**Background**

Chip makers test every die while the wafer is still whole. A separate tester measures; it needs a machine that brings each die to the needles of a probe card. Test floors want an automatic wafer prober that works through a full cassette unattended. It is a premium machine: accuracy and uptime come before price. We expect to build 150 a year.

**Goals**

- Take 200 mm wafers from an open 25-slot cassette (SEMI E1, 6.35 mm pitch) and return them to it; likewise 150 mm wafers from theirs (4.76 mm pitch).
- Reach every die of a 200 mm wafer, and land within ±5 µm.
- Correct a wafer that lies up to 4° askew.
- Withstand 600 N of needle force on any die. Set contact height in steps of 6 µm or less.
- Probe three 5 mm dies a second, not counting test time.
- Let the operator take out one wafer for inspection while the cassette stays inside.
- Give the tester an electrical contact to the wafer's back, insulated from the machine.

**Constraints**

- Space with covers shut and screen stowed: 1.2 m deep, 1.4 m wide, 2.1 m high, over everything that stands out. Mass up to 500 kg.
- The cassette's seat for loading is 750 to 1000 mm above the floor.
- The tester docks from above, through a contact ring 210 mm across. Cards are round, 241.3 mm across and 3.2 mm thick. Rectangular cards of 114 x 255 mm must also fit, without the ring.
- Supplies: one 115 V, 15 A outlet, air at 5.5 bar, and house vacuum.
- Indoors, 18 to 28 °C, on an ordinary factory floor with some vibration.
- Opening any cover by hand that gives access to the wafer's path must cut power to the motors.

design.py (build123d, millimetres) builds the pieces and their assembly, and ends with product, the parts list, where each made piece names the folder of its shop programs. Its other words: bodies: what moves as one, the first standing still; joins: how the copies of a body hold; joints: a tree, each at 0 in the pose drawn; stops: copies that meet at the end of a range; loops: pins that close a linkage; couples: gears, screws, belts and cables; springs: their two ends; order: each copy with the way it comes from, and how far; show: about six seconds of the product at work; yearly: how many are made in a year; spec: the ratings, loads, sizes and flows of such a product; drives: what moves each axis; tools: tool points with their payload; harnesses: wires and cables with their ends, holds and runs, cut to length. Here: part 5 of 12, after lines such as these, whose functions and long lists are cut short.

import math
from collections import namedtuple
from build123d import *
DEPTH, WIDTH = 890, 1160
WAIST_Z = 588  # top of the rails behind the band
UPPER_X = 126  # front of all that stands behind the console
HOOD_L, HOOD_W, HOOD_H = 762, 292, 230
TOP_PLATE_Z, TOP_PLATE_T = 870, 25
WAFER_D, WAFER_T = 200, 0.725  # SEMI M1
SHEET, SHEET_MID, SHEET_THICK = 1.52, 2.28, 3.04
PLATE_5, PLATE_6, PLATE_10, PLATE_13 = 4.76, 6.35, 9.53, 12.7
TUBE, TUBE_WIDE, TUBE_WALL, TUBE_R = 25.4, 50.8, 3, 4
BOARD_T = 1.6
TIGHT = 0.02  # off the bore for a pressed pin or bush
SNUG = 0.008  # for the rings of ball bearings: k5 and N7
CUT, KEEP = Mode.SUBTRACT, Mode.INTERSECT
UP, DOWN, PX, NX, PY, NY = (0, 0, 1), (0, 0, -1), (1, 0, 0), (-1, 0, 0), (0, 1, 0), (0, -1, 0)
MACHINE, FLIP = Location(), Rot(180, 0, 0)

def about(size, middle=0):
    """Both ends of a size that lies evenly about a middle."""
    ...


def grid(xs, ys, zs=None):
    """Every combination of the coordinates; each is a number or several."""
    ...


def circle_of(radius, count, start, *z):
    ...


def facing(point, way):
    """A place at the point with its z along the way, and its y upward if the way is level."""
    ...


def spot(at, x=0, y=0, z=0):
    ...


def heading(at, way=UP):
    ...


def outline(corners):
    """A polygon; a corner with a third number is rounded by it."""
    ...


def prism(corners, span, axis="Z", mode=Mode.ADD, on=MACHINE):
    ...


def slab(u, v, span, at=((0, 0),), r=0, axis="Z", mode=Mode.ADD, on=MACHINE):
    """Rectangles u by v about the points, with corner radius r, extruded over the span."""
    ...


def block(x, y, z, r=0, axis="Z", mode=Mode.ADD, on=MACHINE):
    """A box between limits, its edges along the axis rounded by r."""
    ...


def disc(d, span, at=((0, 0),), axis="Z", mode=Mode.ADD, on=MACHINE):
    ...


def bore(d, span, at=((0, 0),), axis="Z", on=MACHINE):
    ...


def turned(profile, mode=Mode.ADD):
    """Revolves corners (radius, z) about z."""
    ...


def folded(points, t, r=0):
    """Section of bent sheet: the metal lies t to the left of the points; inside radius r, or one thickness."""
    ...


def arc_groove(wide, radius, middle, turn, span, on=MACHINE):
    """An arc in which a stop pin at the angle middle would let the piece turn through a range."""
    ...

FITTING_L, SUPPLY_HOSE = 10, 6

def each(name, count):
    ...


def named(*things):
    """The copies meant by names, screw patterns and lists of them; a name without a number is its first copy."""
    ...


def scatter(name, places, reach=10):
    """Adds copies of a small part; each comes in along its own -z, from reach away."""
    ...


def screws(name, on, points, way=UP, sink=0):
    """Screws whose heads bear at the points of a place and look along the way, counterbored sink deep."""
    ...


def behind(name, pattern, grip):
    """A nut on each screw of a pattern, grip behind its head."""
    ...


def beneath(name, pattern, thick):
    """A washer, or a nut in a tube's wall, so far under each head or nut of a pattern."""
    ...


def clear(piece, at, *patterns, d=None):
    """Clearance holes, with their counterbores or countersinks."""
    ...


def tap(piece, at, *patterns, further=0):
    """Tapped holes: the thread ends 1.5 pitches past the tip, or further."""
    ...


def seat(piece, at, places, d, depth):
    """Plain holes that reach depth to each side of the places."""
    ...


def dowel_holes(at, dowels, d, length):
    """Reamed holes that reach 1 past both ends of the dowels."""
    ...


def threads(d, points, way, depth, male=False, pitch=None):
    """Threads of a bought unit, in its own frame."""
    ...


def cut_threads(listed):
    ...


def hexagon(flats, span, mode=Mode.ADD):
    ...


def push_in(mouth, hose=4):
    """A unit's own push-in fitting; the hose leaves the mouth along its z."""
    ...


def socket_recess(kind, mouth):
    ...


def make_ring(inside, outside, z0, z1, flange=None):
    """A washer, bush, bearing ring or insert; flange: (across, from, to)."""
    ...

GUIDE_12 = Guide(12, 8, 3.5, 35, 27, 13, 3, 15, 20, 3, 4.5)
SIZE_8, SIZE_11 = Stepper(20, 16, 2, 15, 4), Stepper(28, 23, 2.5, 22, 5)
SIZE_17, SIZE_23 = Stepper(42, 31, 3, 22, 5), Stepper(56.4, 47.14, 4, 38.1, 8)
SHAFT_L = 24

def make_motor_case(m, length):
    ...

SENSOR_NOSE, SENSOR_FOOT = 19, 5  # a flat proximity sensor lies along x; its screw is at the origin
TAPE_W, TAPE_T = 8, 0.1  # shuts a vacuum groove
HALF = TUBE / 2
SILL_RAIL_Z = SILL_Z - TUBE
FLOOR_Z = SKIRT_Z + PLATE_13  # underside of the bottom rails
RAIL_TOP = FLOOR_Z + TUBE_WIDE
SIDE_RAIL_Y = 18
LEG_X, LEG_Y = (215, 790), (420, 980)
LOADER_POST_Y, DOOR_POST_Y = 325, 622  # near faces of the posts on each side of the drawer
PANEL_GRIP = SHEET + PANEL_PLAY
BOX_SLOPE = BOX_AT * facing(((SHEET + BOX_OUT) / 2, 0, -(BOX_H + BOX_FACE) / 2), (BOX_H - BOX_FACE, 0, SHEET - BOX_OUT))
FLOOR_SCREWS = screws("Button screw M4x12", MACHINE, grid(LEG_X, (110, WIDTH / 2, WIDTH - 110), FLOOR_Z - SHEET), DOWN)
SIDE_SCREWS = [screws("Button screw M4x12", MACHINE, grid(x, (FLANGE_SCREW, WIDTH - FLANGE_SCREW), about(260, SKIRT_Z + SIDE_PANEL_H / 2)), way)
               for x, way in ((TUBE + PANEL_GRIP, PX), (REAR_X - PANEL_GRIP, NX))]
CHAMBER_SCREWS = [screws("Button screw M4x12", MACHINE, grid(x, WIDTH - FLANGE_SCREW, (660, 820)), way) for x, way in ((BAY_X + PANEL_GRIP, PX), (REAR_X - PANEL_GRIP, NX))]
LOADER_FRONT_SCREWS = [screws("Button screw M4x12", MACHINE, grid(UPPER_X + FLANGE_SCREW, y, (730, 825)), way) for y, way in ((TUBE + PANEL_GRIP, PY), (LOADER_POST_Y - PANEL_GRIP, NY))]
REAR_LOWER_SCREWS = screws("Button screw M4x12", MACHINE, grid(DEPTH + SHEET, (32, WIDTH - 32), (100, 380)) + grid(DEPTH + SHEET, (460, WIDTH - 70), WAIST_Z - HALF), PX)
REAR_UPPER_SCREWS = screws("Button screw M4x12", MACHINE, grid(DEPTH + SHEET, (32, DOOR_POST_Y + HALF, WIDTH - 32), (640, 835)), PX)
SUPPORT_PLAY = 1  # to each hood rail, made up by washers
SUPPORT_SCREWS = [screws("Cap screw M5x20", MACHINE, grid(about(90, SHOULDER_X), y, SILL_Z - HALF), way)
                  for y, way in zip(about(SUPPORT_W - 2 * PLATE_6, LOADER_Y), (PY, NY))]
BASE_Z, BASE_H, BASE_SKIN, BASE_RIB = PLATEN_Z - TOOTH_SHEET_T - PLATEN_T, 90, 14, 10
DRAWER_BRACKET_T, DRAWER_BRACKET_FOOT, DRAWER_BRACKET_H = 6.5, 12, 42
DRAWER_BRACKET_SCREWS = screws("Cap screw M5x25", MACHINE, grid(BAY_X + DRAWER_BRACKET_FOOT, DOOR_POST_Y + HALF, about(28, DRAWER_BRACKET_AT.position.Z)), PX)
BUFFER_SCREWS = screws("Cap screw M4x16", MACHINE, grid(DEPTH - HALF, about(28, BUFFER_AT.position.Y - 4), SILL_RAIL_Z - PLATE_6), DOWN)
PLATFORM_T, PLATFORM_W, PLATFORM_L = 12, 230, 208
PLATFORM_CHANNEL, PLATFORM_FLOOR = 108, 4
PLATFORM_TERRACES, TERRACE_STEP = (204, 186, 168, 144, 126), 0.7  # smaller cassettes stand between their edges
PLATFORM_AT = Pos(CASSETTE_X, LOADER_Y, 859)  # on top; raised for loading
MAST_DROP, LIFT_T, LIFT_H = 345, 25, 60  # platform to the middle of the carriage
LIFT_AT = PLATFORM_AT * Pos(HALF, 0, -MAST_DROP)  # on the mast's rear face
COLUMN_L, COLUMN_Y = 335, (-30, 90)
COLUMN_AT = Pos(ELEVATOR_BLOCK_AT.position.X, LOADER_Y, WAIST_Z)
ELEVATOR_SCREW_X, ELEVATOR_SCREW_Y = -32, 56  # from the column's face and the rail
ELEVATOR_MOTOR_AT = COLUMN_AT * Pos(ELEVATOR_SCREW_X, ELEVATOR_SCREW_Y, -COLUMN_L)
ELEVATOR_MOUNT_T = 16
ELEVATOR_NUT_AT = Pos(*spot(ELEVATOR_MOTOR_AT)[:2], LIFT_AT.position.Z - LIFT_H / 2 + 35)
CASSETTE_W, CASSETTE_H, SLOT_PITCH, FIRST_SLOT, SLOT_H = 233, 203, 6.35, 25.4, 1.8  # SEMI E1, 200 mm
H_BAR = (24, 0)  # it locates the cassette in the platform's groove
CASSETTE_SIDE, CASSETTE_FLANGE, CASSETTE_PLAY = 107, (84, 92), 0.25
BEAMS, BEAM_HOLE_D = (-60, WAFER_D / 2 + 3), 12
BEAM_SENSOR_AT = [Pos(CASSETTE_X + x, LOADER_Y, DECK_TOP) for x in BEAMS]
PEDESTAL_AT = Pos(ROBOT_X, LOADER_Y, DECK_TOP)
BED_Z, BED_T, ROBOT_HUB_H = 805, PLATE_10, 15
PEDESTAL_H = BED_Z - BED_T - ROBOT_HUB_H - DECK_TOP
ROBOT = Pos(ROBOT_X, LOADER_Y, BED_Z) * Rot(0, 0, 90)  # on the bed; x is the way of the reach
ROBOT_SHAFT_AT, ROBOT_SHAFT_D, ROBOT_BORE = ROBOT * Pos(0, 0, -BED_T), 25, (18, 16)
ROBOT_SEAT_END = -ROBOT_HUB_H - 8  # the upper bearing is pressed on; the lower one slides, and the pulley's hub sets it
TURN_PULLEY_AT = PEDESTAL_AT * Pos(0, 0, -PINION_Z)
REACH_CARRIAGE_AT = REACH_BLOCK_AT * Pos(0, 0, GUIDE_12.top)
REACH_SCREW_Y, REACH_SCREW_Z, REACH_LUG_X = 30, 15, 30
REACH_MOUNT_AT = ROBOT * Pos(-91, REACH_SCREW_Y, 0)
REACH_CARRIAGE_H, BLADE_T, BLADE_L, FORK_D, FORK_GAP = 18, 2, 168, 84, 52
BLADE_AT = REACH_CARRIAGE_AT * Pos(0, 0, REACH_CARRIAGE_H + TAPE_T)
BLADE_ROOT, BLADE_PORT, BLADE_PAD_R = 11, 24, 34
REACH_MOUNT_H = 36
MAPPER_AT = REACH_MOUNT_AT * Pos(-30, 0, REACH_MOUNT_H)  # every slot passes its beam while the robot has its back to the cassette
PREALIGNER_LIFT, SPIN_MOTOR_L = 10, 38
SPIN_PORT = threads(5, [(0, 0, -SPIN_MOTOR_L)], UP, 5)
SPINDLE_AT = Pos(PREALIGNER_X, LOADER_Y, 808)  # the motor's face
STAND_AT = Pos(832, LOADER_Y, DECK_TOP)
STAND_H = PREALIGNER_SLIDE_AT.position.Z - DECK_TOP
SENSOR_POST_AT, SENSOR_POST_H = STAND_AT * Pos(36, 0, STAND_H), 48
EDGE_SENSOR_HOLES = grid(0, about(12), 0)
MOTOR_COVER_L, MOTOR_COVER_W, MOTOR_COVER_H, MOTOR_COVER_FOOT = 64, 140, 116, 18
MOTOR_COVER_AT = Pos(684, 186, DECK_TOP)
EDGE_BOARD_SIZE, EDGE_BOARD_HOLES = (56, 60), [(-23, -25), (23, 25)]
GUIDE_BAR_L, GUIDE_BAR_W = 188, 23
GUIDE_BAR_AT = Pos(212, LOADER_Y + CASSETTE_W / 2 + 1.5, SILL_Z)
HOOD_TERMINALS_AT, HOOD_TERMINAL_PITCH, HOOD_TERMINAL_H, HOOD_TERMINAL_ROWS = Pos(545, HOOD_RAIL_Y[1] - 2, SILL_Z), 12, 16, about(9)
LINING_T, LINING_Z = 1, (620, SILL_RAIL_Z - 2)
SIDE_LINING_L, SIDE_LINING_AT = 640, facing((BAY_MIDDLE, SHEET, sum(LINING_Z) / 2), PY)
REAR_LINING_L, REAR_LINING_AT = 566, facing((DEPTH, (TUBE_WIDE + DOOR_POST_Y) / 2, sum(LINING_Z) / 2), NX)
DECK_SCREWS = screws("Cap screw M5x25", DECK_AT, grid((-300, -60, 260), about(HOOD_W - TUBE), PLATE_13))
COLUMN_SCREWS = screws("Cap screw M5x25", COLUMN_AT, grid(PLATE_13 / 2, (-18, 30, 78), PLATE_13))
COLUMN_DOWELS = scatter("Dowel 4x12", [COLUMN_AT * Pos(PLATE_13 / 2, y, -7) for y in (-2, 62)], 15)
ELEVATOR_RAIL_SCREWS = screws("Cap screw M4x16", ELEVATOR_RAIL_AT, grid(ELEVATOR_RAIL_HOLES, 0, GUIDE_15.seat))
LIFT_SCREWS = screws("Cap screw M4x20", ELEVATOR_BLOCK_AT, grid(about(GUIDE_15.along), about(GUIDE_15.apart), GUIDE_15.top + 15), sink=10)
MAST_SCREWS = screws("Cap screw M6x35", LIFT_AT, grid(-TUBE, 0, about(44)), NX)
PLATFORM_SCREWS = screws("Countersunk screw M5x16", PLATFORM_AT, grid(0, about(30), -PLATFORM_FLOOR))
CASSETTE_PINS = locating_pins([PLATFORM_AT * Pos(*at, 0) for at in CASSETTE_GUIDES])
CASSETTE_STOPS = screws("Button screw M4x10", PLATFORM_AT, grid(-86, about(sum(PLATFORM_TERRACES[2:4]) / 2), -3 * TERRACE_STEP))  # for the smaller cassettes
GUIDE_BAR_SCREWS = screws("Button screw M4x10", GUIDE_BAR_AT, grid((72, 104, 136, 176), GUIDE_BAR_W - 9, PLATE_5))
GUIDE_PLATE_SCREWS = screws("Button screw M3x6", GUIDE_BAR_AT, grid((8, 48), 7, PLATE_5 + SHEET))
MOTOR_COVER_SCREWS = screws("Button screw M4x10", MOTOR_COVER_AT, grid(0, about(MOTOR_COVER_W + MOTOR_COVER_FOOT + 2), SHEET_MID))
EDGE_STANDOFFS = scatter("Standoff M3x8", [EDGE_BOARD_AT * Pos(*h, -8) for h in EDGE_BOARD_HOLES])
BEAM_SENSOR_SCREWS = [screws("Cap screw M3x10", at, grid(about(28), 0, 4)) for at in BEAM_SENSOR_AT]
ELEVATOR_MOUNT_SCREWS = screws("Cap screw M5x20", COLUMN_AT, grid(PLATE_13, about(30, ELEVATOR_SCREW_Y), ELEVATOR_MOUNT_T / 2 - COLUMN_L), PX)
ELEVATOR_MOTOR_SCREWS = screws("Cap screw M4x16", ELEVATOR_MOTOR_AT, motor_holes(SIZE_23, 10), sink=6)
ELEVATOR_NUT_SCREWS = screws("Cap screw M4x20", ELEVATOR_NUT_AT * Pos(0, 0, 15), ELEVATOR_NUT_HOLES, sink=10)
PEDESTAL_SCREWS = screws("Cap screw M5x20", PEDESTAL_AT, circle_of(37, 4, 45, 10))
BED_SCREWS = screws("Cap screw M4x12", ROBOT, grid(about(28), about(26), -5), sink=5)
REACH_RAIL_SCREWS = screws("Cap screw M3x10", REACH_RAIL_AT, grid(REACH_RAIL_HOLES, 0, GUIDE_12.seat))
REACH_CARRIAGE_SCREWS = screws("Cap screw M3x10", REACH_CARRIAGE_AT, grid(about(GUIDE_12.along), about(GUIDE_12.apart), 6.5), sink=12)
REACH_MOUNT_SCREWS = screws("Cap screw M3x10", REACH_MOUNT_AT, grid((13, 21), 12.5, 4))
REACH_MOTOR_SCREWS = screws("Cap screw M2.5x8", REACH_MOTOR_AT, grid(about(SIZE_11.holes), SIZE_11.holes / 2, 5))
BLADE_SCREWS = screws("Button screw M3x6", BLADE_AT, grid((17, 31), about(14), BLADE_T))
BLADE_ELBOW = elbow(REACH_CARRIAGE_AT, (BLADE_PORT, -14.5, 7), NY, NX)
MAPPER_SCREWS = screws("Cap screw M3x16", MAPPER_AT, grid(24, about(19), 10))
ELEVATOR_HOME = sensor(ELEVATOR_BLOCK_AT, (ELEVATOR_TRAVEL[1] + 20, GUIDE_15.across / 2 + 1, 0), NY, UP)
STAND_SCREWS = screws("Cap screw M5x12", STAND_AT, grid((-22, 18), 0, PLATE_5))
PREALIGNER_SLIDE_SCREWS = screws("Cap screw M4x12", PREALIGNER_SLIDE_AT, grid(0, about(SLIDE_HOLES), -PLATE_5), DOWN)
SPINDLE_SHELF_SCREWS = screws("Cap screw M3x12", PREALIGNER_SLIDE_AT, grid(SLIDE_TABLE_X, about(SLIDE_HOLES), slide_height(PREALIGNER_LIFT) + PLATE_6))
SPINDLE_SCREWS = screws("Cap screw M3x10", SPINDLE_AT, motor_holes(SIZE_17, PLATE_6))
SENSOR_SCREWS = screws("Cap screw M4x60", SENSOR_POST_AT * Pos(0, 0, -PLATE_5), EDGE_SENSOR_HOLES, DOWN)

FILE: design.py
def make_elevator_column():
    with BuildPart() as p:
        block((0, PLATE_13), COLUMN_Y, (-COLUMN_L, 0))
        dowel_holes(COLUMN_AT, COLUMN_DOWELS, 4 - TIGHT, 12)
        clear(p, COLUMN_AT, ELEVATOR_MOUNT_SCREWS)
        tap(p, COLUMN_AT, COLUMN_SCREWS, ELEVATOR_HOME.screw)
        tap(p, COLUMN_AT, ELEVATOR_RAIL_SCREWS, further=6)
    return p.part


def make_elevator_mount():
    with BuildPart() as p:
        slab(-2 * ELEVATOR_SCREW_X, 62, (0, ELEVATOR_MOUNT_T), r=2)
        bore(SIZE_23.pilot + 0.1, (0, ELEVATOR_MOUNT_T))
        clear(p, ELEVATOR_MOTOR_AT, ELEVATOR_MOTOR_SCREWS)
        tap(p, ELEVATOR_MOTOR_AT, ELEVATOR_MOUNT_SCREWS)
    return p.part


def make_elevator_carriage():
    nut = LIFT_AT.inverse() * ELEVATOR_NUT_AT
    with BuildPart() as p:
        block((0, LIFT_T), about(TUBE_WIDE), about(LIFT_H))
        prism([(0, 0), (LIFT_T, 0), (LIFT_T, 30, 10), (36, 40, 4), (36, 78, 4), (0, 78, 4)], (nut.position.Z, LIFT_H / 2))
        bore(14, (0, LIFT_H), on=nut)
        clear(p, LIFT_AT, LIFT_SCREWS, ELEVATOR_NUT_SCREWS)
        tap(p, LIFT_AT, MAST_SCREWS)
    return p.part


def make_elevator_mast():
    with BuildPart() as p:
        block((-TUBE, 0), about(TUBE_WIDE), (-LIFT_H / 2, MAST_DROP - PLATFORM_T))
        clear(p, LIFT_AT, MAST_SCREWS)
        tap(p, LIFT_AT, PLATFORM_SCREWS)
    return p.part


def make_cassette_platform():
    with BuildPart() as p:
        slab(PLATFORM_L, PLATFORM_W, (-PLATFORM_T, 0), r=10)
        slab(PLATFORM_L, PLATFORM_CHANNEL, (-PLATFORM_FLOOR, 0), mode=CUT)
        for step, wide in enumerate(PLATFORM_TERRACES, 1):
            slab(PLATFORM_L, wide, (-step * TERRACE_STEP, 0), [(-22, 0)], r=4, mode=CUT)
        slab(8, PLATFORM_CHANNEL - 2, (-7, 0), [H_BAR], r=3, mode=CUT)
        bore(BEAM_HOLE_D, (-PLATFORM_T, 0), [(BEAMS[0], 0)])
        slab(BEAM_HOLE_D, BEAM_HOLE_D, (-PLATFORM_T, 0), [(BEAMS[1], 0)], r=4, mode=CUT)
        clear(p, PLATFORM_AT, PLATFORM_SCREWS)
        tap(p, PLATFORM_AT, CASSETTE_PINS, CASSETTE_STOPS)
    return p.part


def make_beam_sensor():
    with BuildPart() as p:
        slab(36, 12, (0, 4), r=2)
        slab(20, 12, (0, 26), r=1)
        bore(6, (25, 26))
        clear(p, BEAM_SENSOR_AT[0], BEAM_SENSOR_SCREWS[0])
    return p.part


def make_cassette():
    def mouth(wide):
        return [(-wide / 2, -wide / 2, wide / 2 - 0.1), (120, -wide / 2), (120, wide / 2), (-wide / 2, wide / 2, wide / 2 - 0.1)]

    half = CASSETTE_W / 2
    with BuildPart() as p:
        side = [(-104, 56), (-88, 66), (-40, CASSETTE_SIDE), (CASSETTE_FLANGE[0], CASSETTE_SIDE), *grid(CASSETTE_FLANGE, half)]
        prism([(x, -y) for x, y in side] + side[::-1], (0, CASSETTE_H))
        prism(mouth(WAFER_D - 16), (5, CASSETTE_H - 5), mode=CUT)
        block((-110, 0), about(96), (5, CASSETTE_H - 5), mode=CUT)
        with BuildSketch(*[Plane.XY.offset(FIRST_SLOT - SLOT_H / 2 + k * SLOT_PITCH) for k in range(25)]):
            add(outline(mouth(WAFER_D + 2)))
        extrude(amount=SLOT_H, mode=CUT)
        slab(7.6, 100, (-6.5, 0), [H_BAR])
    return p.part


def make_robot_pedestal():
    with BuildPart() as p:
        turned([(17, 0), (44, 0), (44, 10), (27, 10, 3), (27, PEDESTAL_H), (17, PEDESTAL_H)])
        for span in ((0, 7), (PEDESTAL_H - 7, PEDESTAL_H)):
            bore(37 - SNUG, span)  # 6805 bearings
        clear(p, PEDESTAL_AT, PEDESTAL_SCREWS)
    return p.part


def make_robot_shaft():
    end = TURN_PULLEY_AT.position.Z - 6 - ROBOT_SHAFT_AT.position.Z
    with BuildPart() as p:
        hole, tight, journal = ROBOT_BORE[1] / 2, (ROBOT_SHAFT_D + SNUG) / 2, (ROBOT_SHAFT_D - SNUG) / 2
        turned([(hole, 0), (25, 0), (25, 2 - ROBOT_HUB_H), (14.2, 2 - ROBOT_HUB_H), (14.2, -ROBOT_HUB_H), (tight, -ROBOT_HUB_H), (tight, ROBOT_SEAT_END),
                (journal, ROBOT_SEAT_END), (journal, end + 1), (journal - 0.7, end), (hole, end)])
        turned([(0, 0), (ROBOT_BORE[0] / 2, 0), (ROBOT_BORE[0] / 2, end / 2), (0, end / 2 - 0.3 * ROBOT_BORE[0])], CUT)
        tap(p, ROBOT_SHAFT_AT, BED_SCREWS, further=6)
    return p.part


def make_robot_bed():
    with BuildPart() as p:
        prism([(-132, -14, 3), (-40, -14), (-25, -21), (8, -21, 6), (8, -78, 3), (24, -78, 3), (24, -21, 6), (40, -14), (149, -14, 3), (149, 14, 3), (40, 14), (25, 21),
               (-40, 21, 6), (-60, 47, 6), (-118, 47, 3), (-132, 30, 3)], (-BED_T, 0))
        slab(80, 14, (-BED_T, -3), r=6, mode=CUT)  # wires and hose leave the hollow shaft here
        clear(p, ROBOT, BED_SCREWS)
        tap(p, ROBOT, REACH_RAIL_SCREWS, REACH_MOUNT_SCREWS, further=4)
    return p.part


def make_reach_mount():
    with BuildPart() as p:
        prism([(0, 0), (26, 0), (26, 4), (5, 4), (5, REACH_MOUNT_H), (-12, REACH_MOUNT_H), (-12, 30), (0, 30)], (-14.5, 17), "Y")
        bore(SIZE_11.pilot + 0.1, (0, 5), [(0, REACH_SCREW_Z)], "X")
        clear(p, REACH_MOUNT_AT, REACH_MOUNT_SCREWS, REACH_MOTOR_SCREWS)
        tap(p, REACH_MOUNT_AT, MAPPER_SCREWS)
    return p.part


def make_reach_carriage():
    axis_z = REACH_SCREW_Z - GUIDE_12.top
    with BuildPart() as p:
        block((-14, REACH_LUG_X + 8), about(29), (0, REACH_CARRIAGE_H))
        block((REACH_LUG_X, REACH_LUG_X + 8), (14.5, REACH_SCREW_Y + 9), (axis_z - 9, REACH_CARRIAGE_H))
        prism([(REACH_LUG_X - 7, 14), (REACH_LUG_X + 1, 14), (REACH_LUG_X + 1, 21.5), (REACH_LUG_X, 21.5), (REACH_LUG_X, 14.5, 6), (REACH_LUG_X - 7, 14.5)], (0, REACH_CARRIAGE_H))
        bore(10, (REACH_LUG_X, REACH_LUG_X + 8), [(REACH_SCREW_Y, axis_z)], "X")  # M10 x 1
        clear(p, REACH_CARRIAGE_AT, REACH_CARRIAGE_SCREWS)
        bore(2.8, (-14.5, 2), [(BLADE_PORT, 7)], "Y")
        bore(2, (7, REACH_CARRIAGE_H), [(BLADE_PORT, 0)])
        tap(p, REACH_CARRIAGE_AT, BLADE_SCREWS, BLADE_ELBOW)
    return p.part


def make_wafer_blade():
    with BuildPart() as p:
        with BuildSketch() as plan:
            with Locations((BLADE_L, 0)):
                Circle(FORK_D / 2)
            with Locations((BLADE_ROOT, 0)):
                Rectangle(BLADE_L - 30, 29, align=(Align.MIN, Align.CENTER))
            fillet(plan.vertices().filter_by(lambda v: BLADE_L - FORK_D < v.X < BLADE_L), 20)
            with Locations((BLADE_L + FORK_D / 2, 0)):
                SlotCenterToCenter(FORK_D, FORK_GAP, mode=CUT)
            fillet(plan.vertices().group_by(Axis.X)[-1], 3)
        extrude(amount=BLADE_T)
        arc_groove(4.2, BLADE_PAD_R, 180, about(220), (BLADE_T - 0.3, BLADE_T), Pos(BLADE_L, 0, 0))  # vacuum pad
        block((BLADE_PORT - 1.5, BLADE_L - BLADE_PAD_R + 1.5), about(3), (0, 0.7), r=1.49, mode=CUT)
        bore(1.5, (0, BLADE_T), [(BLADE_L - BLADE_PAD_R, 0)])
        clear(p, BLADE_AT, BLADE_SCREWS)
    return p.part


def make_blade_tape():
    """It shuts the blade's groove, and seals the blade on its carriage."""
    through = (-TAPE_T, 0)
    with BuildPart() as p:
        block((BLADE_ROOT, BLADE_L - BLADE_PAD_R + 5), about(25), through)
        bore(2.5, through, [(BLADE_PORT, 0)])
        clear(p, BLADE_AT, BLADE_SCREWS)
    return p.part


def make_mapping_sensor():
    with BuildPart() as p:
        block((0, 32), about(27), (0, 10), r=2)
        block((0, 1), about(18), (3, 7), mode=CUT)
        clear(p, MAPPER_AT, MAPPER_SCREWS)
    return p.part


def make_spin_motor_case():
    with BuildPart() as p:
        add(make_motor_case(SIZE_17, SPIN_MOTOR_L))
        cut_threads(SPIN_PORT)
    return p.part


def make_spin_motor_shaft():
    return make_ring(2, SIZE_17.shaft, 6 - SPIN_MOTOR_L, SHAFT_L)


def make_prealigner_stand():
    with BuildPart() as p:
        prism(folded([(-25, 0), (40, 0), (40, STAND_H), (-25, STAND_H)], PLATE_5, 6), (-34, 48), "X")
        clear(p, STAND_AT, STAND_SCREWS, PREALIGNER_SLIDE_SCREWS, SENSOR_SCREWS)
    return p.part


def make_spindle_shelf():
    with BuildPart() as p:
        block((-28, 33), about(44), (0, PLATE_6), r=3)
        bore(SIZE_17.pilot + 0.1, (0, PLATE_6))
        clear(p, SPINDLE_AT, SPINDLE_SCREWS, SPINDLE_SHELF_SCREWS)
    return p.part


def make_spin_chuck():
    with BuildPart() as p:
        turned([(2.51, 0), (9, 0), (9, 8), (18, 11), (18, 14), (16, 14), (16, 13.5), (2.51, 13.5)])
        bore(3, (-9, 0), [(0, 4)], "X")  # M3
    return p.part


def make_sensor_post():
    with BuildPart() as p:
        slab(19.05, TUBE, (0, SENSOR_POST_H))
        clear(p, SENSOR_POST_AT, SENSOR_SCREWS, d=5)
    return p.part


def make_motor_cover():
    side = [(MOTOR_COVER_W / 2 + MOTOR_COVER_FOOT, SHEET_MID), (MOTOR_COVER_W / 2, SHEET_MID), (MOTOR_COVER_W / 2, MOTOR_COVER_H)]
    with BuildPart() as p:
        prism(folded(side + [(-y, z) for y, z in side[::-1]], SHEET_MID), about(MOTOR_COVER_L), "X")
        seat(p, MOTOR_COVER_AT, EDGE_STANDOFFS.places, 4.2, 4)
        clear(p, MOTOR_COVER_AT, MOTOR_COVER_SCREWS)
    return p.part


def make_edge_board():
    with BuildPart() as p:
        slab(*EDGE_BOARD_SIZE, (0, BOARD_T))
        bore(3.2, (0, BOARD_T), EDGE_BOARD_HOLES)
    return p.part


def make_guide_bar():
    with BuildPart() as p:
        block((0, GUIDE_BAR_L), (0, GUIDE_BAR_W), (0, PLATE_5), r=2)
        clear(p, GUIDE_BAR_AT, GUIDE_BAR_SCREWS)
        tap(p, GUIDE_BAR_AT, GUIDE_PLATE_SCREWS)
    return p.part


def make_guide_plate():
    """It takes the knocks at the front of the guide bar."""
    with BuildPart() as p:
        block((0, 56), (0, 14), (PLATE_5, PLATE_5 + SHEET), r=2)
        clear(p, GUIDE_BAR_AT, GUIDE_PLATE_SCREWS)
    return p.part


def make_hood_terminals():
    poles = [(k - 1.5) * HOOD_TERMINAL_PITCH for k in range(4)]
    with BuildPart() as p:
        slab(4 * HOOD_TERMINAL_PITCH + 14, 18, (0, 4), r=2)
        slab(HOOD_TERMINAL_PITCH - 1, 17, (4, HOOD_TERMINAL_H), grid(poles, 0))
        slab(3, 3, (6, HOOD_TERMINAL_H), grid(poles, HOOD_TERMINAL_ROWS), mode=CUT)
    return p.part


def make_lining(long):
    with BuildPart() as p:
        slab(long, LINING_Z[1] - LINING_Z[0], (0, LINING_T), r=3)
    return p.part


def make_side_lining():
    return make_lining(SIDE_LINING_L)


def make_rear_lining():
    return make_lining(REAR_LINING_L)


def make_edge_sensor():
    """Its jaws reach over the edges of 150 and 200 mm wafers."""
    with BuildPart() as p:
        block((-32, 19), about(22), (0, 37))
        block((-32, 10), about(22), (16, 31), mode=CUT)
        cut_threads(threads(4, EDGE_SENSOR_HOLES, UP, 9))
    return p.part


# ---------------------------------------------------------------- electrics and pneumatics

SERVICE_W, SERVICE_H = 940, 436
SERVICE_AT = facing((LEG_X[0] - TUBE - SHEET_MID, 550, 310), NX)  # on its face toward the doors
DIN_RAIL_L = 500
DIN_RAIL_AT = SERVICE_AT * Pos(-150, -112, 0)  # EN 60715, 35 x 7.5
# Units on the rail: middle, wide, high, deep.
RAIL_UNITS = {"Breaker": (205, 36, 85, 70), "Line filter": (155, 45, 90, 75), "Terminal row": (60, 136, 50, 42),
              "Contactor": (-35, 45, 77, 86), "Motor supply": (-115, 86, 125, 128), "Control supply": (-195, 40, 125, 113)}
Clamps = namedtuple("Clamps", "count pitch u w")  # a row of wire entries: its middle along the rail, and over the plate
RAIL_CLAMPS = {  # on top (1) and underneath (-1)
    "Breaker": {1: Clamps(2, 18, 0, 24), -1: Clamps(2, 18, 0, 24)}, "Line filter": {1: Clamps(2, 8, 0, 24), -1: Clamps(3, 8, 0, 24)},
    "Terminal row": {1: Clamps(10, 5.2, -30, 18), -1: Clamps(12, 5.2, 30, 18)}, "Contactor": {1: Clamps(2, 9, 0, 24), -1: Clamps(4, 9, 0, 24)},
    "Motor supply": {1: Clamps(4, 5.2, 5, 46), -1: Clamps(3, 8, 0, 40)}, "Control supply": {1: Clamps(3, 5.2, 5, 46), -1: Clamps(3, 8, 0, 40)}}
TERMINAL_BRIDGES = {1: 2, -1: 3}  # 42 V and its return; live, neutral and earth
RAIL_UNIT_AT = {name: DIN_RAIL_AT * Pos(middle, 0, 0) for name, (middle, *_) in RAIL_UNITS.items()}
END_CLAMP_W, END_CLAMP_H = 8, 36  # they keep the units from sliding along the rail
END_CLAMP_AT = [RAIL_UNIT_AT[name] * Pos(u, 0, 0) for name in ("Breaker", "Motor supply", "Control supply") for u in about(RAIL_UNITS[name][1] + END_CLAMP_W)]
END_CLAMPS = each("End clamp", len(END_CLAMP_AT))
DRIVE_BOARD, CONTROL_BOARD, BOARD_MARGIN = (100, 110), (200, 110), 5
Socket = namedtuple("Socket", "series at nets")  # on a board; the nets are those from pin 1 on
BUS, WINDING = "BUS_A BUS_B GND", ("B1", "B2", "A2", "A1")  # RS-485; a motor's four leads
DRIVE_SOCKETS = {
    "J1": Socket("pluggable 5.08", (0, -46), "+42V GND"), "J2": Socket("XH", (-30, -47), BUS), "J3": Socket("XH", (30, -47), BUS),
    **{f"J{3 + k}": Socket("Micro-Fit", (x, 44), f"+5V ENC{k}_A ENC{k}_B GND +24V " + "".join(f"M{k}_{lead} " for lead in WINDING) + "BRAKE") for k, x in ((1, -26), (2, 26))},
    **{f"J{5 + k}": Socket("PH", (x, 46), f"+24V HOME{k} GND") for k, x in ((1, -6), (2, 6))}}
CONTROL_SOCKETS = {
    "J1": Socket("pluggable 3.81", (-58, -46), "+24V_IN GND"), "J2": Socket("XH", (-80, -47), BUS),
    "J3": Socket("PH", (-22, 47), "TXD RXD RTS CTS GND"), "J4": Socket("Micro-Fit", (-36, -46), "SHUT COIL +24V STOP"),
    "J5": Socket("PH", (-76, 47), "+5V JOY_X JOY_Y GND +5V LIGHT1 GND +5V LIGHT2 GND"), "J6": Socket("PH", (-50, 47), "ROW1 ROW2 ROW3 KEY1 KEY2 KEY3 KEY4"),
    "J7": Socket("XH", (66, -47), "+24V AIR1 AIR2 AIR3 AIR4 +24V PRESSURE"), "J8": Socket("XH", (28, -47), "+24V VAC1 VAC2 VAC3 VAC4 GND HELD1 HELD2 HELD3 HELD4"),
    "J9": Socket("PH", (19.5, 47), "+24V PLATE GND +24V DOOR GND +24V HEIGHT GND +24V PINS_DOWN PINS_UP GND"),
    "J10": Socket("PHD", (52, 47), "+24V BAY GND +24V LID GUARDS SHUT +24V EDGE GND +24V MAP GND +24V SEATED GND +24V PROUD GND +24V SPIN_DOWN SPIN_UP GND GND"),
    "J11": Socket("XH", (79, 47), "+24V GREEN AMBER BLUE"), "J12": Socket("XH", (90, 30), "+24V FAN")}
SENSOR_SOCKETS = {"J1": Socket("PH angled", (-34, 10), "+24V HEIGHT GND"), "J2": Socket("PH angled", (33, 8), "+5V SENSE_P SENSE_N GND")}
EDGE_SOCKETS = {"J1": Socket("XH", (-16, 4), "+24V EDGE GND"), "J2": Socket("XH", (8, 4), "FEED LINE GND")}
DRIVE_BOARD_AT = [SERVICE_AT * Pos(-350 + 120 * k, 100, 8 - SHEET_MID) for k in range(4)]
CONTROL_BOARD_AT = SERVICE_AT * Pos(290, 100, 8 - SHEET_MID)
AIR_UNIT_AT = {"Filter regulator": SERVICE_AT * Pos(420, -90, 0), "Air valves": SERVICE_AT * Pos(305, -90, 0), "Vacuum valves": SERVICE_AT * Pos(210, -90, 0),
               "Gauge regulator": SERVICE_AT * Pos(290, -165, 0)}
VALVES = (27, 9, -9, -27)
VALVE_OUTLETS = [Pos(x, 22, -FITTING_L) * FLIP for x in VALVES]  # they stand through the plate, like the inlets of air and vacuum
AIR_INLET = {"Filter regulator": Pos(0, 0, -FITTING_L) * FLIP, "Air valves": facing((42 + FITTING_L, 0, 11), PX), "Vacuum valves": Pos(0, -20, -FITTING_L) * FLIP,
             "Gauge regulator": Pos(9, 12, -FITTING_L) * FLIP}
AIR_OUTLETS = {"Air valves": VALVE_OUTLETS, "Vacuum valves": VALVE_OUTLETS, "Gauge regulator": [Pos(-9, 12, -FITTING_L) * FLIP]}
REGULATOR_OUTLET = facing((-20 - FITTING_L, 0, 11), NX)
DUCT_L, DUCT_W, DUCT_H, DUCT_WALL = 840, 40, 60, 1.5
DUCT_AT = [SERVICE_AT * Pos(20, v, 0) for v in (0, 195)]
DUCT_WINDOWS = (-306, -80, 204)  # the upper duct's ways through the plate: to the stage, to the loader's motors, to its sensors
DUCT_BEAD = 0.5  # the cover snaps over it
WINDOW_L, WINDOW_W, WINDOW_R = 70, 30, 12
MAINS_WINDOW_AT = SERVICE_AT * Pos(200, -160, 0)
AIR_UNIT_HOLES = grid(about(28), 0, 0)
SHELF_AT = Pos(sum(LEG_X) / 2, sum(LEG_Y) / 2, RAIL_TOP)
COMPUTER_AT = SHELF_AT * Pos(70, 0, SHEET_MID)
COMPUTER_FOOT = 3  # on the side of its sockets and controls
CARD_SLOTS = range(-60, 181, 20)
COMPUTER_SOCKETS = {"mains": ("C13", facing((200, -150, 45), PX)), **{name: (kind, facing((198, y, 95), PX) * Rot(0, 0, 90)) for y, (name, kind) in zip(CARD_SLOTS, {
    "IEEE 488 socket": "D-sub 25", "Serial socket": "D-sub 9", "Network socket": "RJ45", "video": "D-sub 15", "keyboard": "USB-A", "12 V": "barrel",
    "control": "D-sub 9", "wafer camera": "USB-A", "needle camera": "USB-A"}.items())}}
STUDS = {}  # the earth studs on each copy


def earth_stud(on, at, kind="Earth stud"):
    """It is welded on steel, and screwed into iron and aluminium."""
    copy = scatter(kind, [at], 6)._replace(d=5)
    STUDS.setdefault(named(on)[0], []).append(copy)
    return copy


def board_holes(size):
    return grid(about(size[0] - 2 * BOARD_MARGIN) + (0,) * (size[0] > 150), about(size[1] - 2 * BOARD_MARGIN))


SERVICE_SCREWS = screws("Cap screw M5x16", MACHINE, grid(SERVICE_AT.position.X, LEG_Y, (270, 475)) + [(SERVICE_AT.position.X, 130, FLOOR_Z + TUBE)], NX)
DIN_RAIL_SCREWS = screws("Button screw M4x8", DIN_RAIL_AT, grid((-238, 0, 238), 0, 1))
BOARD_SCREWS = [screws("Cap screw M3x6", at, [(*h, BOARD_T) for h in board_holes(size)])
                for at, size in (*[(at, DRIVE_BOARD) for at in DRIVE_BOARD_AT], (CONTROL_BOARD_AT, CONTROL_BOARD))]
BOARD_STANDOFFS = scatter("Standoff M3x8", [at * Pos(0, 0, -BOARD_T - 8) for s in BOARD_SCREWS for at in s.places])
AIR_UNIT_SCREWS = [screws("Button screw M4x8", at * Pos(0, 0, -SHEET_MID), AIR_UNIT_HOLES, DOWN) for at in AIR_UNIT_AT.values()]
SHELF_SCREWS = screws("Cap screw M5x16", SHELF_AT, grid(about(LEG_X[1] - LEG_X[0]), about(466), SHEET_MID))
COMPUTER_SCREWS = screws("Cap screw M5x16", MACHINE, grid(LEG_X[1], about(380, sum(LEG_Y) / 2), RAIL_TOP + SHEET_MID + COMPUTER_FOOT))
DUCT_SCREWS = [screws("Button screw M4x8", at, grid((-400, -130, 50, 400), 0, DUCT_WALL)) for at in DUCT_AT]

SERVICE_NUTS = [behind("Clinch nut M4", s, SHEET_MID + wall) for s, wall in zip([DIN_RAIL_SCREWS, *DUCT_SCREWS], (1, DUCT_WALL, DUCT_WALL))]
EARTH_STUDS = {
    **{name: earth_stud("Leg-3", facing((LEG_X[1] - 10, LEG_Y[0] - TUBE, z), NY)) for name, z in (("inlet", 390), ("terminals", 350), ("leg", 490))},
    "wrist strap": earth_stud("Middle waist rail", facing((UPPER_X, 50, WAIST_Z - HALF), NX)), "monitor": earth_stud("Leg-3", facing((LEG_X[1] - 10, LEG_Y[0] + TUBE, 370), PY)),
    "sill": earth_stud("Rear sill rail", facing((DEPTH - HALF, 436, SILL_RAIL_Z), DOWN)), "plate": earth_stud("Service plate", SERVICE_AT * Pos(-125, -160, 0)),
    **{on.lower(): earth_stud(on, at, "Threaded earth stud") for on, at in (
        ("Base", Pos(760, 355, BASE_Z)), ("Top plate", facing((860, 760, TOP_PLATE_Z), DOWN)), ("Rear box", BOX_SLOPE * Pos(0, 36, -SHEET) * FLIP))}}
BOX_EARTH_NUT = behind("Nut M5", EARTH_STUDS["rear box"], SHEET)
# Covers that have an earth lead of their own: its stud on the cover and the way that it leaves there, the same on the frame, and the points that it passes.
BONDS = {
    **{f"{side} door earth": (earth_stud(f"{side} door", facing((SHEET, edge + s * 95, 250), PX)), DOWN, earth_stud(f"Bottom rail-{k}", Pos(70, edge + s * (SIDE_RAIL_Y + HALF), RAIL_TOP)), (0, s, 0),
                              (35, edge + s * 105, 165)) for side, k, edge, s in (("Near", 1, 0, 1), ("Far", 2, WIDTH, -1))},
    **{f"{side} panel earth": (earth_stud(f"Side panel-{k}", facing((140, edge + s * SHEET, 250), (0, s, 0))), DOWN,
                               earth_stud(f"Bottom rail-{k}", Pos(120, edge + s * (SIDE_RAIL_Y + HALF), RAIL_TOP)), (0, s, 0)) for side, k, edge, s in (("Near", 1, 0, 1), ("Far", 2, WIDTH, -1))},
    "Floor earth": (earth_stud("Floor pan", Pos(300, 1080, FLOOR_Z)), NY, earth_stud("Cross rail-1", Pos(LEG_X[0], 1060, RAIL_TOP)), PX),
    "Service plate earth": (earth_stud("Service plate", facing((LEG_X[0] - TUBE, 870, 260), PX)), PY, earth_stud("Leg-2", facing((LEG_X[0] + 8, LEG_Y[1] - TUBE, 200), NY)), UP),
    "Rear panel earth": (earth_stud("Rear lower panel", facing((DEPTH, 1060, 240), NX)), DOWN, earth_stud("Cross rail-2", Pos(LEG_X[1], 1060, RAIL_TOP)), PX),
    "Rear box earth": (EARTH_STUDS["rear box"], NY, earth_stud("Deck rail", facing((845, HOOD_W - HALF, WAIST_Z - TUBE), DOWN)), NY, (890, 190, 535)),
    "Top plate earth": (EARTH_STUDS["top plate"], PY, earth_stud("Rear bay post", facing((DEPTH - HALF, DOOR_POST_Y + TUBE, 740), PY)), DOWN, (868, 790, 790), (876, 700, 700))}
RETURN_EARTH = earth_stud("Service plate", SERVICE_AT * Pos(-180, -40, 0))  # the one point at which the supplies' common return is earthed
# Screws of M4 and M5 into the frame's tubes have rivet nuts, which are upset behind the wall. Each begins under what its screw clamps.
RIVET_NUTS = [beneath(f"Rivet nut M{s.d:g}", s, grip) for grip, patterns in (
    (SHEET, [FLOOR_SCREWS, REAR_LOWER_SCREWS, REAR_UPPER_SCREWS]), (PANEL_GRIP, [*SIDE_SCREWS, *CHAMBER_SCREWS, *LOADER_FRONT_SCREWS]), (SHEET_MID, [SERVICE_SCREWS, SHELF_SCREWS]),
    (PLATE_6 + SUPPORT_PLAY, SUPPORT_SCREWS), (PLATE_6, [BUFFER_SCREWS]), (DRAWER_BRACKET_FOOT, [DRAWER_BRACKET_SCREWS]), (PLATE_13, [DECK_SCREWS]),
    (SHEET_MID + COMPUTER_FOOT, [COMPUTER_SCREWS])) for s in patterns]


def make_service_plate():
    with BuildPart() as p:
        slab(SERVICE_W, SERVICE_H, (-SHEET_MID, 0), r=6)
        slab(WINDOW_L, WINDOW_W, (-SHEET_MID, 0), grid(DUCT_WINDOWS, 0), r=WINDOW_R, mode=CUT, on=SERVICE_AT.inverse() * DUCT_AT[1])
        slab(WINDOW_L, WINDOW_W, (-SHEET_MID, 0), r=WINDOW_R, mode=CUT, on=SERVICE_AT.inverse() * MAINS_WINDOW_AT)
        seat(p, SERVICE_AT, [at * mouth for name, at in AIR_UNIT_AT.items() for mouth in [AIR_INLET[name], *AIR_OUTLETS.get(name, ())]], 12, FITTING_L + 1)
        seat(p, SERVICE_AT, BOARD_STANDOFFS.places, 4.2, 4)
        clear(p, SERVICE_AT, SERVICE_SCREWS, *AIR_UNIT_SCREWS)
        clear(p, SERVICE_AT, DIN_RAIL_SCREWS, *DUCT_SCREWS, d=5.4)
    return p.part


def make_mains_grommet():
    with BuildPart() as p:
        slab(WINDOW_L, WINDOW_W, (-SHEET_MID, 0), r=WINDOW_R)
        for lip in ((0, 1.5), (-SHEET_MID - 1.5, -SHEET_MID)):
            slab(WINDOW_L + 4, WINDOW_W + 4, lip, r=WINDOW_R + 2)
        slab(WINDOW_L - 4, WINDOW_W - 4, about(10), r=WINDOW_R - 2, mode=CUT)
    return p.part


def make_duct(windows=()):
    with BuildPart() as p:
        slab(DUCT_L, DUCT_W, (0, DUCT_H))
        slab(DUCT_L, DUCT_W + 2 * DUCT_BEAD, (DUCT_H - 3, DUCT_H))
        slab(DUCT_L, DUCT_W - 2 * DUCT_WALL, (DUCT_WALL, DUCT_H), mode=CUT)
        slab(12, 2 * DUCT_W, (12, DUCT_H), grid(range(-400, 401, 20), 0), mode=CUT)
        if windows:
            slab(66, 26, (0, DUCT_WALL), grid(windows, 0), r=10, mode=CUT)
        clear(p, DUCT_AT[0], DUCT_SCREWS[0], d=5.5)
    return p.part


def make_duct_cover():
    wall, bead = DUCT_W / 2, DUCT_W / 2 + DUCT_BEAD
    side = [(bead, DUCT_H), (bead, DUCT_H - 3), (wall, DUCT_H - 3), (bead, DUCT_H - 4.5)]
    with BuildPart() as p:
        block(about(DUCT_L), about(2 * (bead + 1.2)), (DUCT_H - 4.5, DUCT_H + DUCT_WALL), r=1, axis="X")
        prism(side + [(-y, z) for y, z in reversed(side)], about(DUCT_L), "X", CUT)
    return p.part


def make_earth_stud(shank=0):
    with BuildPart() as p:
        disc(5, (-shank, 16))
        hexagon(10, (0, 4))
        hexagon(8, (6, 10))
    return p.part


def make_din_rail():
    with BuildPart() as p:
        prism(folded([(-17.5, 6.5), (-13.5, 6.5), (-13.5, 0), (13.5, 0), (13.5, 6.5), (17.5, 6.5)], 1, 0.8), about(DIN_RAIL_L), "X")
        clear(p, DIN_RAIL_AT, DIN_RAIL_SCREWS)
    return p.part


def clamp_places(row):
    return [row.u + (k - (row.count - 1) / 2) * row.pitch for k in range(row.count)]


def rail_foot(wide):
    """Two hooks that take the lips of an EN 60715 rail."""
    prism([(-17.5, 7.5), (-17.5, 6.5), (-16.9, 6.5), (-17.6, 4), (17.6, 4), (16.9, 6.5), (17.5, 6.5), (17.5, 7.5)], about(wide), "X", CUT)


def make_end_clamp():
    with BuildPart() as p:
        prism([(-25, 4), (25, 4), (25, 22, 2), (14, END_CLAMP_H, 2), (-14, END_CLAMP_H, 2), (-25, 22, 2)], about(END_CLAMP_W), "X")
        rail_foot(END_CLAMP_W)
        bore(6, (END_CLAMP_H - 8, END_CLAMP_H))
        disc(5.5, (END_CLAMP_H - 8, END_CLAMP_H - 5))
        slab(0.8, 5.5, (END_CLAMP_H - 6, END_CLAMP_H - 5), mode=CUT)
    return p.part


def rail_housing(name, nose=0):
    """A unit's case with its foot for the rail, its wire entries and the wells of their screws; its middle stands forward by nose."""
    _, wide, high, deep = RAIL_UNITS[name]
    slab(wide, high, (4, deep - nose), r=1.5)
    if nose:
        slab(wide, min(45, high - 28), (deep - nose, deep))
    rail_foot(wide)
    for side, row in RAIL_CLAMPS[name].items():
        across = min(row.pitch - 1.4, 7)
        slab(across, 6, (side * high / 2, side * (high / 2 - 3)), grid(clamp_places(row), row.w), axis="Y", mode=CUT)
        bore(across, (deep - nose - 6, deep), grid(clamp_places(row), side * (high / 2 - 8)))
    return wide, high, deep


def make_breaker():
    with BuildPart() as p:
        wide, high, deep = rail_housing("Breaker", 20)
        slab(0.6, high, (deep - 1, deep), mode=CUT)
        prism([(-7, deep), (7, deep), (11, deep + 9, 1.5), (6, deep + 11, 1.5)], about(wide - 6), "X")  # toggle of both poles
    return p.part


def make_line_filter():
    with BuildPart() as p:
        rail_housing("Line filter", 36)
        fillet(p.edges().filter_by(Axis.X).group_by(Axis.Z)[-1], 3)
    return p.part


def make_contactor():
    with BuildPart() as p:
        wide, _, deep = rail_housing("Contactor", 24)
        slab(wide - 14, 12, (deep - 3, deep), r=1, mode=CUT)
        slab(8, 6, (deep - 3, deep - 0.5))  # the armature's flag
        slab(2, 20, about(wide), grid(range(-18, 19, 6), 40), axis="X", mode=CUT)
    return p.part


def make_power_supply(name):
    with BuildPart() as p:
        wide, high, deep = rail_housing(name)
        for side in (-1, 1):
            slab(wide - 12, 3, (side * high / 2, side * (high / 2 - 2)), grid(0, [*range(14, 33, 6), *range(58, deep - 12, 6)]), axis="Y", mode=CUT)  # vents
        slab(wide - 8, high - 40, (deep - 0.6, deep), r=2, mode=CUT)
        disc(3, (deep - 1, deep + 1), [(-8, 32)])  # lamp
        bore(5, (deep - 4, deep), [(6, 32)])  # trimmer
    return p.part


def make_terminal_row():
    with BuildPart() as p:
        _, high, deep = rail_housing("Terminal row", 8)
        for side, row in RAIL_CLAMPS["Terminal row"].items():
            slab(0.4, high, (12, deep), grid(clamp_places(row._replace(count=row.count + 1)), 0), mode=CUT)
            bridges = row._replace(count=TERMINAL_BRIDGES[side], pitch=row.pitch * row.count / TERMINAL_BRIDGES[side])
            slab(bridges.pitch - 2, 4, (deep - 2, deep + 1.5), grid(clamp_places(bridges), 0))
    return p.part


def circuit_board(size):
    with BuildPart() as p:
        slab(*size, (0, BOARD_T))
        bore(3.2, (0, BOARD_T), board_holes(size))
    return p.part


def make_drive_board():
    return circuit_board(DRIVE_BOARD)


def make_control_board():
    return circuit_board(CONTROL_BOARD)


def make_filter_regulator():
    with BuildPart() as p:
        slab(40, 40, (0, 44), r=3)
        disc(34, (-100, -20), [(0, 23)], "Y")  # bowl
        fillet(p.edges().group_by(Axis.Y)[0], 11)
        for d, span in ((9, (-108, -100)), (38, (-30, -20)), (24, (20, 30)), (30, (30, 58))):  # drain, bowl ring, bonnet, knob
            disc(d, span, [(0, 23)], "Y")
        bore(4, (34, 58), [(x, 23 + z) for x, z in circle_of(16, 12, 15)], "Y")
        disc(36, (44, 60))  # gauge
        bore(32, (58, 60))
        prism([(-1, -3), (1, -3), (0, 13)], (58, 59), on=Rot(0, 0, -15))
        for mouth in (AIR_INLET["Filter regulator"], REGULATOR_OUTLET):
            push_in(mouth, SUPPLY_HOSE)
        cut_threads(threads(4, AIR_UNIT_HOLES, UP, 8))
    return p.part


def make_gauge_regulator():
    with BuildPart() as p:
        slab(40, 40, (0, 28), r=3)
        turned([(0, 28), (17, 28), (12, 46), (12, 50), (14, 50), (14, 68, 2), (0, 68)])  # bonnet and knob
        bore(3, (52, 68), circle_of(14.5, 12, 0))
        for mouth in (AIR_INLET["Gauge regulator"], *AIR_OUTLETS["Gauge regulator"]):
            push_in(mouth)
        cut_threads(threads(4, AIR_UNIT_HOLES, UP, 8))
    return p.part


def make_valve_manifold(name):
    with BuildPart() as p:
        slab(84, 70, (0, 22), r=2)
        slab(15, 36, (22, 44), grid(VALVES, -13), r=1)  # spools
        slab(15, 25, (22, 52), grid(VALVES, 18.5), r=2)  # solenoids
        disc(4, (44, 45.5), grid(VALVES, -4))  # hand overrides
        bore(3.5, (42, 44), grid(VALVES, (-26, -14)))
        disc(11, (-53, -35), [(28, 11)], "Y")  # silencer on the vent
        push_in(AIR_INLET[name], SUPPLY_HOSE)
        for mouth in VALVE_OUTLETS:
            push_in(mouth)
        cut_threads(threads(4, AIR_UNIT_HOLES, UP, 8))
    return p.part


def make_computer_shelf():
    with BuildPart() as p:
        slab(LEG_X[1] - LEG_X[0] + 40, 490, (0, SHEET_MID), r=6)
        clear(p, SHELF_AT, SHELF_SCREWS, COMPUTER_SCREWS)
    return p.part


def make_computer():
    with BuildPart() as p:
        slab(400, 430, (0, 177), r=3)
        slab(6, 110, (-200, -197), grid(range(-180, 1, 12), 88), axis="X", mode=CUT)
        slab(102, 26, (200, 202), grid((10, 120), 24), r=1, axis="X")  # drive bays
        disc(12, (200, 203), grid((-90, -65), 24), "X")  # power and reset
        block((190, 228), about(410), (0, COMPUTER_FOOT), r=3)
        slab(66, 4, (197, 200), grid(-150, range(80, 150, 8)), r=1.5, axis="X", mode=CUT)  # its supply's fan
        slab(400, 2, (160, 161), grid(0, about(430)), mode=CUT)  # seam of the lid
        slab(16, 100, (198, 200), grid(CARD_SLOTS, 95), axis="X", mode=CUT)
        for kind, mouth in COMPUTER_SOCKETS.values():
            socket_recess(kind, mouth)
        clear(p, COMPUTER_AT, COMPUTER_SCREWS)
    return p.part


# ---------------------------------------------------------------- harnesses and hoses

MOUNT_H, CLIP_BORE = 3.5, 10.5
MOUNTS = {}  # the tie mounts and clips that are stuck on each copy
COLOURS = "brown red orange yellow green blue violet grey white black".split()
Stop = namedtuple("Stop", "name words")  # an end or a hold of a harness
SIGNAL, POWER = "AWG26 flex", "AWG22 flex"
SENSOR_CABLE, MOVING_CABLE, CHAIN_CABLE = "{}x0.14 cable", "{}x0.08 chain cable", "{}x0.14 chain cable"
THREADED = {"fitted_in_place": True}  # the leads go through a hole before they get their plug
# From stop to stop, in the order of each harness's runs; 0 is as long as the way to which it is dressed.
FREE_LENGTHS = {
    "Mains cord": [2815],
    "Mains loom": [150, 181, 81, 180, 125, 125, 125, 255, 62, 50, 67, 45, 30, 50, 45, 35, 76, 60, 58, 75, 42, 65, 55, 65, 70, 70, 270],
    "Filter link": [90],
    "Supply loom": [74, 80, 40, 100, 20, 100, 321, 53, 53, 78, 78, 100, 78, 100],
    "Air leads": [190, 165],
    "Vacuum lead": [230],
    "Bus link 1": [80],
    "Bus link 2": [80],
    "Bus link 3": [80],
    "Bus link 4": [100, 100],
    "Regulator hose": [33],
    "Gauge hose": [115],
    "Rear supplies": [225, 240, 135, 180, 185, 102, 102, 285, 420, 125, 318, 155, 128],
    "Link cables": [215, 245, 290, 80, 330, 345, 370],
    "Stage loom": [135, 0, 0, 0, 0, 0, 0, 100, 145, 95, 105, 105, 100, 245, 230, 245, 150, 160, 170, 155, 145, 350, 181, 181, 195, 330, 201, 201, 201, 120, 135, 434, 182,
                   100, 88, 284, 110, 37, 80, 70, 80, 0, 0, 0, 0, 115, 125, 105, 90, 115, 90, 135, 84, 104, 145, 130, 150, 130, 105, 110, 125, 0, 0, 0, 0, 0, 0, 0, 0, 0,
                   100, 85, 0],
    "Serial lead": [340, 395, 180, 145, 270],
    "Transducer lead": [104],
    "Wafer camera lead": [70, 131, 140, 185, 181, 330, 255, 275],
    "Loader loom": [125, 0, 0, 230, 95, 90, 225, 260, 265, 115, 210, 185, 190, 195, 200, 220, 60, 131, 171, 142, 0, 0, 0, 435, 105, 195, 220, 175, 135, 175, 115, 245,
                    230, 115, 125, 140, 290, 0, 0, 0, 0, 135, 295, 195, 0, 0, 0, 0, 0],
    "Elevator cables": [265, 295, 255],
    "Console loom": [172, 121, 150, 185, 265],
    "Keypad lead": [146, 415],
    "Wrist strap earth": [115],
    "Base earth": [245],
    "Buffer earth": [110],
    "Stop circuit": [150, 210, 135, 205, 130, 235, 20, 495, 0, 83],
    "Arm loom": [135, 130, 250, 120, 0, 0, 220, 35, 205, 25, 365, 100, 350, 360, 240, 100, 235, 265, 285, 0, 201, 201, 0],
    "Monitor lead": [145],
    "Near door earth": [190],
    "Far door earth": [190],
    "Near panel earth": [160],
    "Far panel earth": [160],
    "Floor earth": [110],
    "Service plate earth": [100],
    "Rear panel earth": [170],
    "Rear box earth": [175],
    "Top plate earth": [290],
}


def make_tie_mount():
    with BuildPart() as p:
        slab(12.5, 12.5, (0, 1), r=1)
        slab(9, 6, (1, MOUNT_H))
        slab(4, 6, (1, 2.4), mode=CUT)
    return p.part


def make_cable_clip():
    with BuildPart() as p:
        slab(12.5, 12.5, (0, 1), r=1)
        slab(9, 6, (1, MOUNT_H))
        disc(CLIP_BORE + 3, about(9), [(0, MOUNT_H + CLIP_BORE / 2)], "X")
        bore(CLIP_BORE, about(9), [(0, MOUNT_H + CLIP_BORE / 2)], "X")
        slab(9, 1, (MOUNT_H + CLIP_BORE / 2, MOUNT_H + 2 * CLIP_BORE), mode=CUT)  # it latches shut here
    return p.part


def with_mounts(things):
    return [copy for host in named(things) for copy in named(host, STUDS.get(host, ()), MOUNTS.get(host, ()))]


def end(name, on, by, at, **more):
    """Wires leave the place along its z; their pins count along its x."""
    return Stop(name, {"on": named(on)[0], "by": by, "at": spot(at), "out": heading(at), "row": heading(at, PX), **more})


def plug(name, board, ref):
    return Stop(name, {"board": named(board)[0], "ref": ref, "keyed": "label"})


def lead(name, on, at, point, out, **more):
    return end(name, on, "lead", at * facing(point, out), **more)


def sensor_lead(name, unit):
    return lead(name, unit.body, unit.body.places[0], (-5, 0, SENSOR_FOOT / 2), NX)


def stroke_lead(unit):
    return lead("stroke", unit, unit.places[0], (0, -3, 4), NY)


def elbow_end(name, fitting):
    return end(name, fitting, "fitting", fitting.places[0] * facing((16, 0, 7.5), PX))


def valve_end(name, manifold, k):
    return end(name, manifold, "fitting", AIR_UNIT_AT[manifold] * AIR_OUTLETS[manifold][k - 1])


def computer_end(name):
    kind, mouth = COMPUTER_SOCKETS[name]
    return end(name, "Computer", kind, COMPUTER_AT * mouth)


def earth_ring(name, stud, way):
    at = stud.places[0]
    return end(name, stud, "ring M5", Plane(spot(at, z=4), heading(at), way).location)


def fork(point, along, at=MACHINE):
    return Stop("", {"at": spot(at, *point), "along": heading(at, along)})


def tie(on, point, along, at=MACHINE, **more):
    """A cable tie round the bundle and a tube, bar or bridge."""
    return Stop("", {"tie": named(on)[0], **fork(point, along, at).words, **more})


def mount(on, point, away, along, bundle, at=MACHINE, **more):
    """A tie mount stuck on a face that looks away, and the tie round a bundle of this diameter."""
    place = at * Plane(point, along, away).location
    copy = scatter("Tie mount", [place], 38)
    MOUNTS.setdefault(named(on)[0], []).append(copy)
    return tie(copy, (0, 0, MOUNT_H + bundle / 2), PX, place, **more)
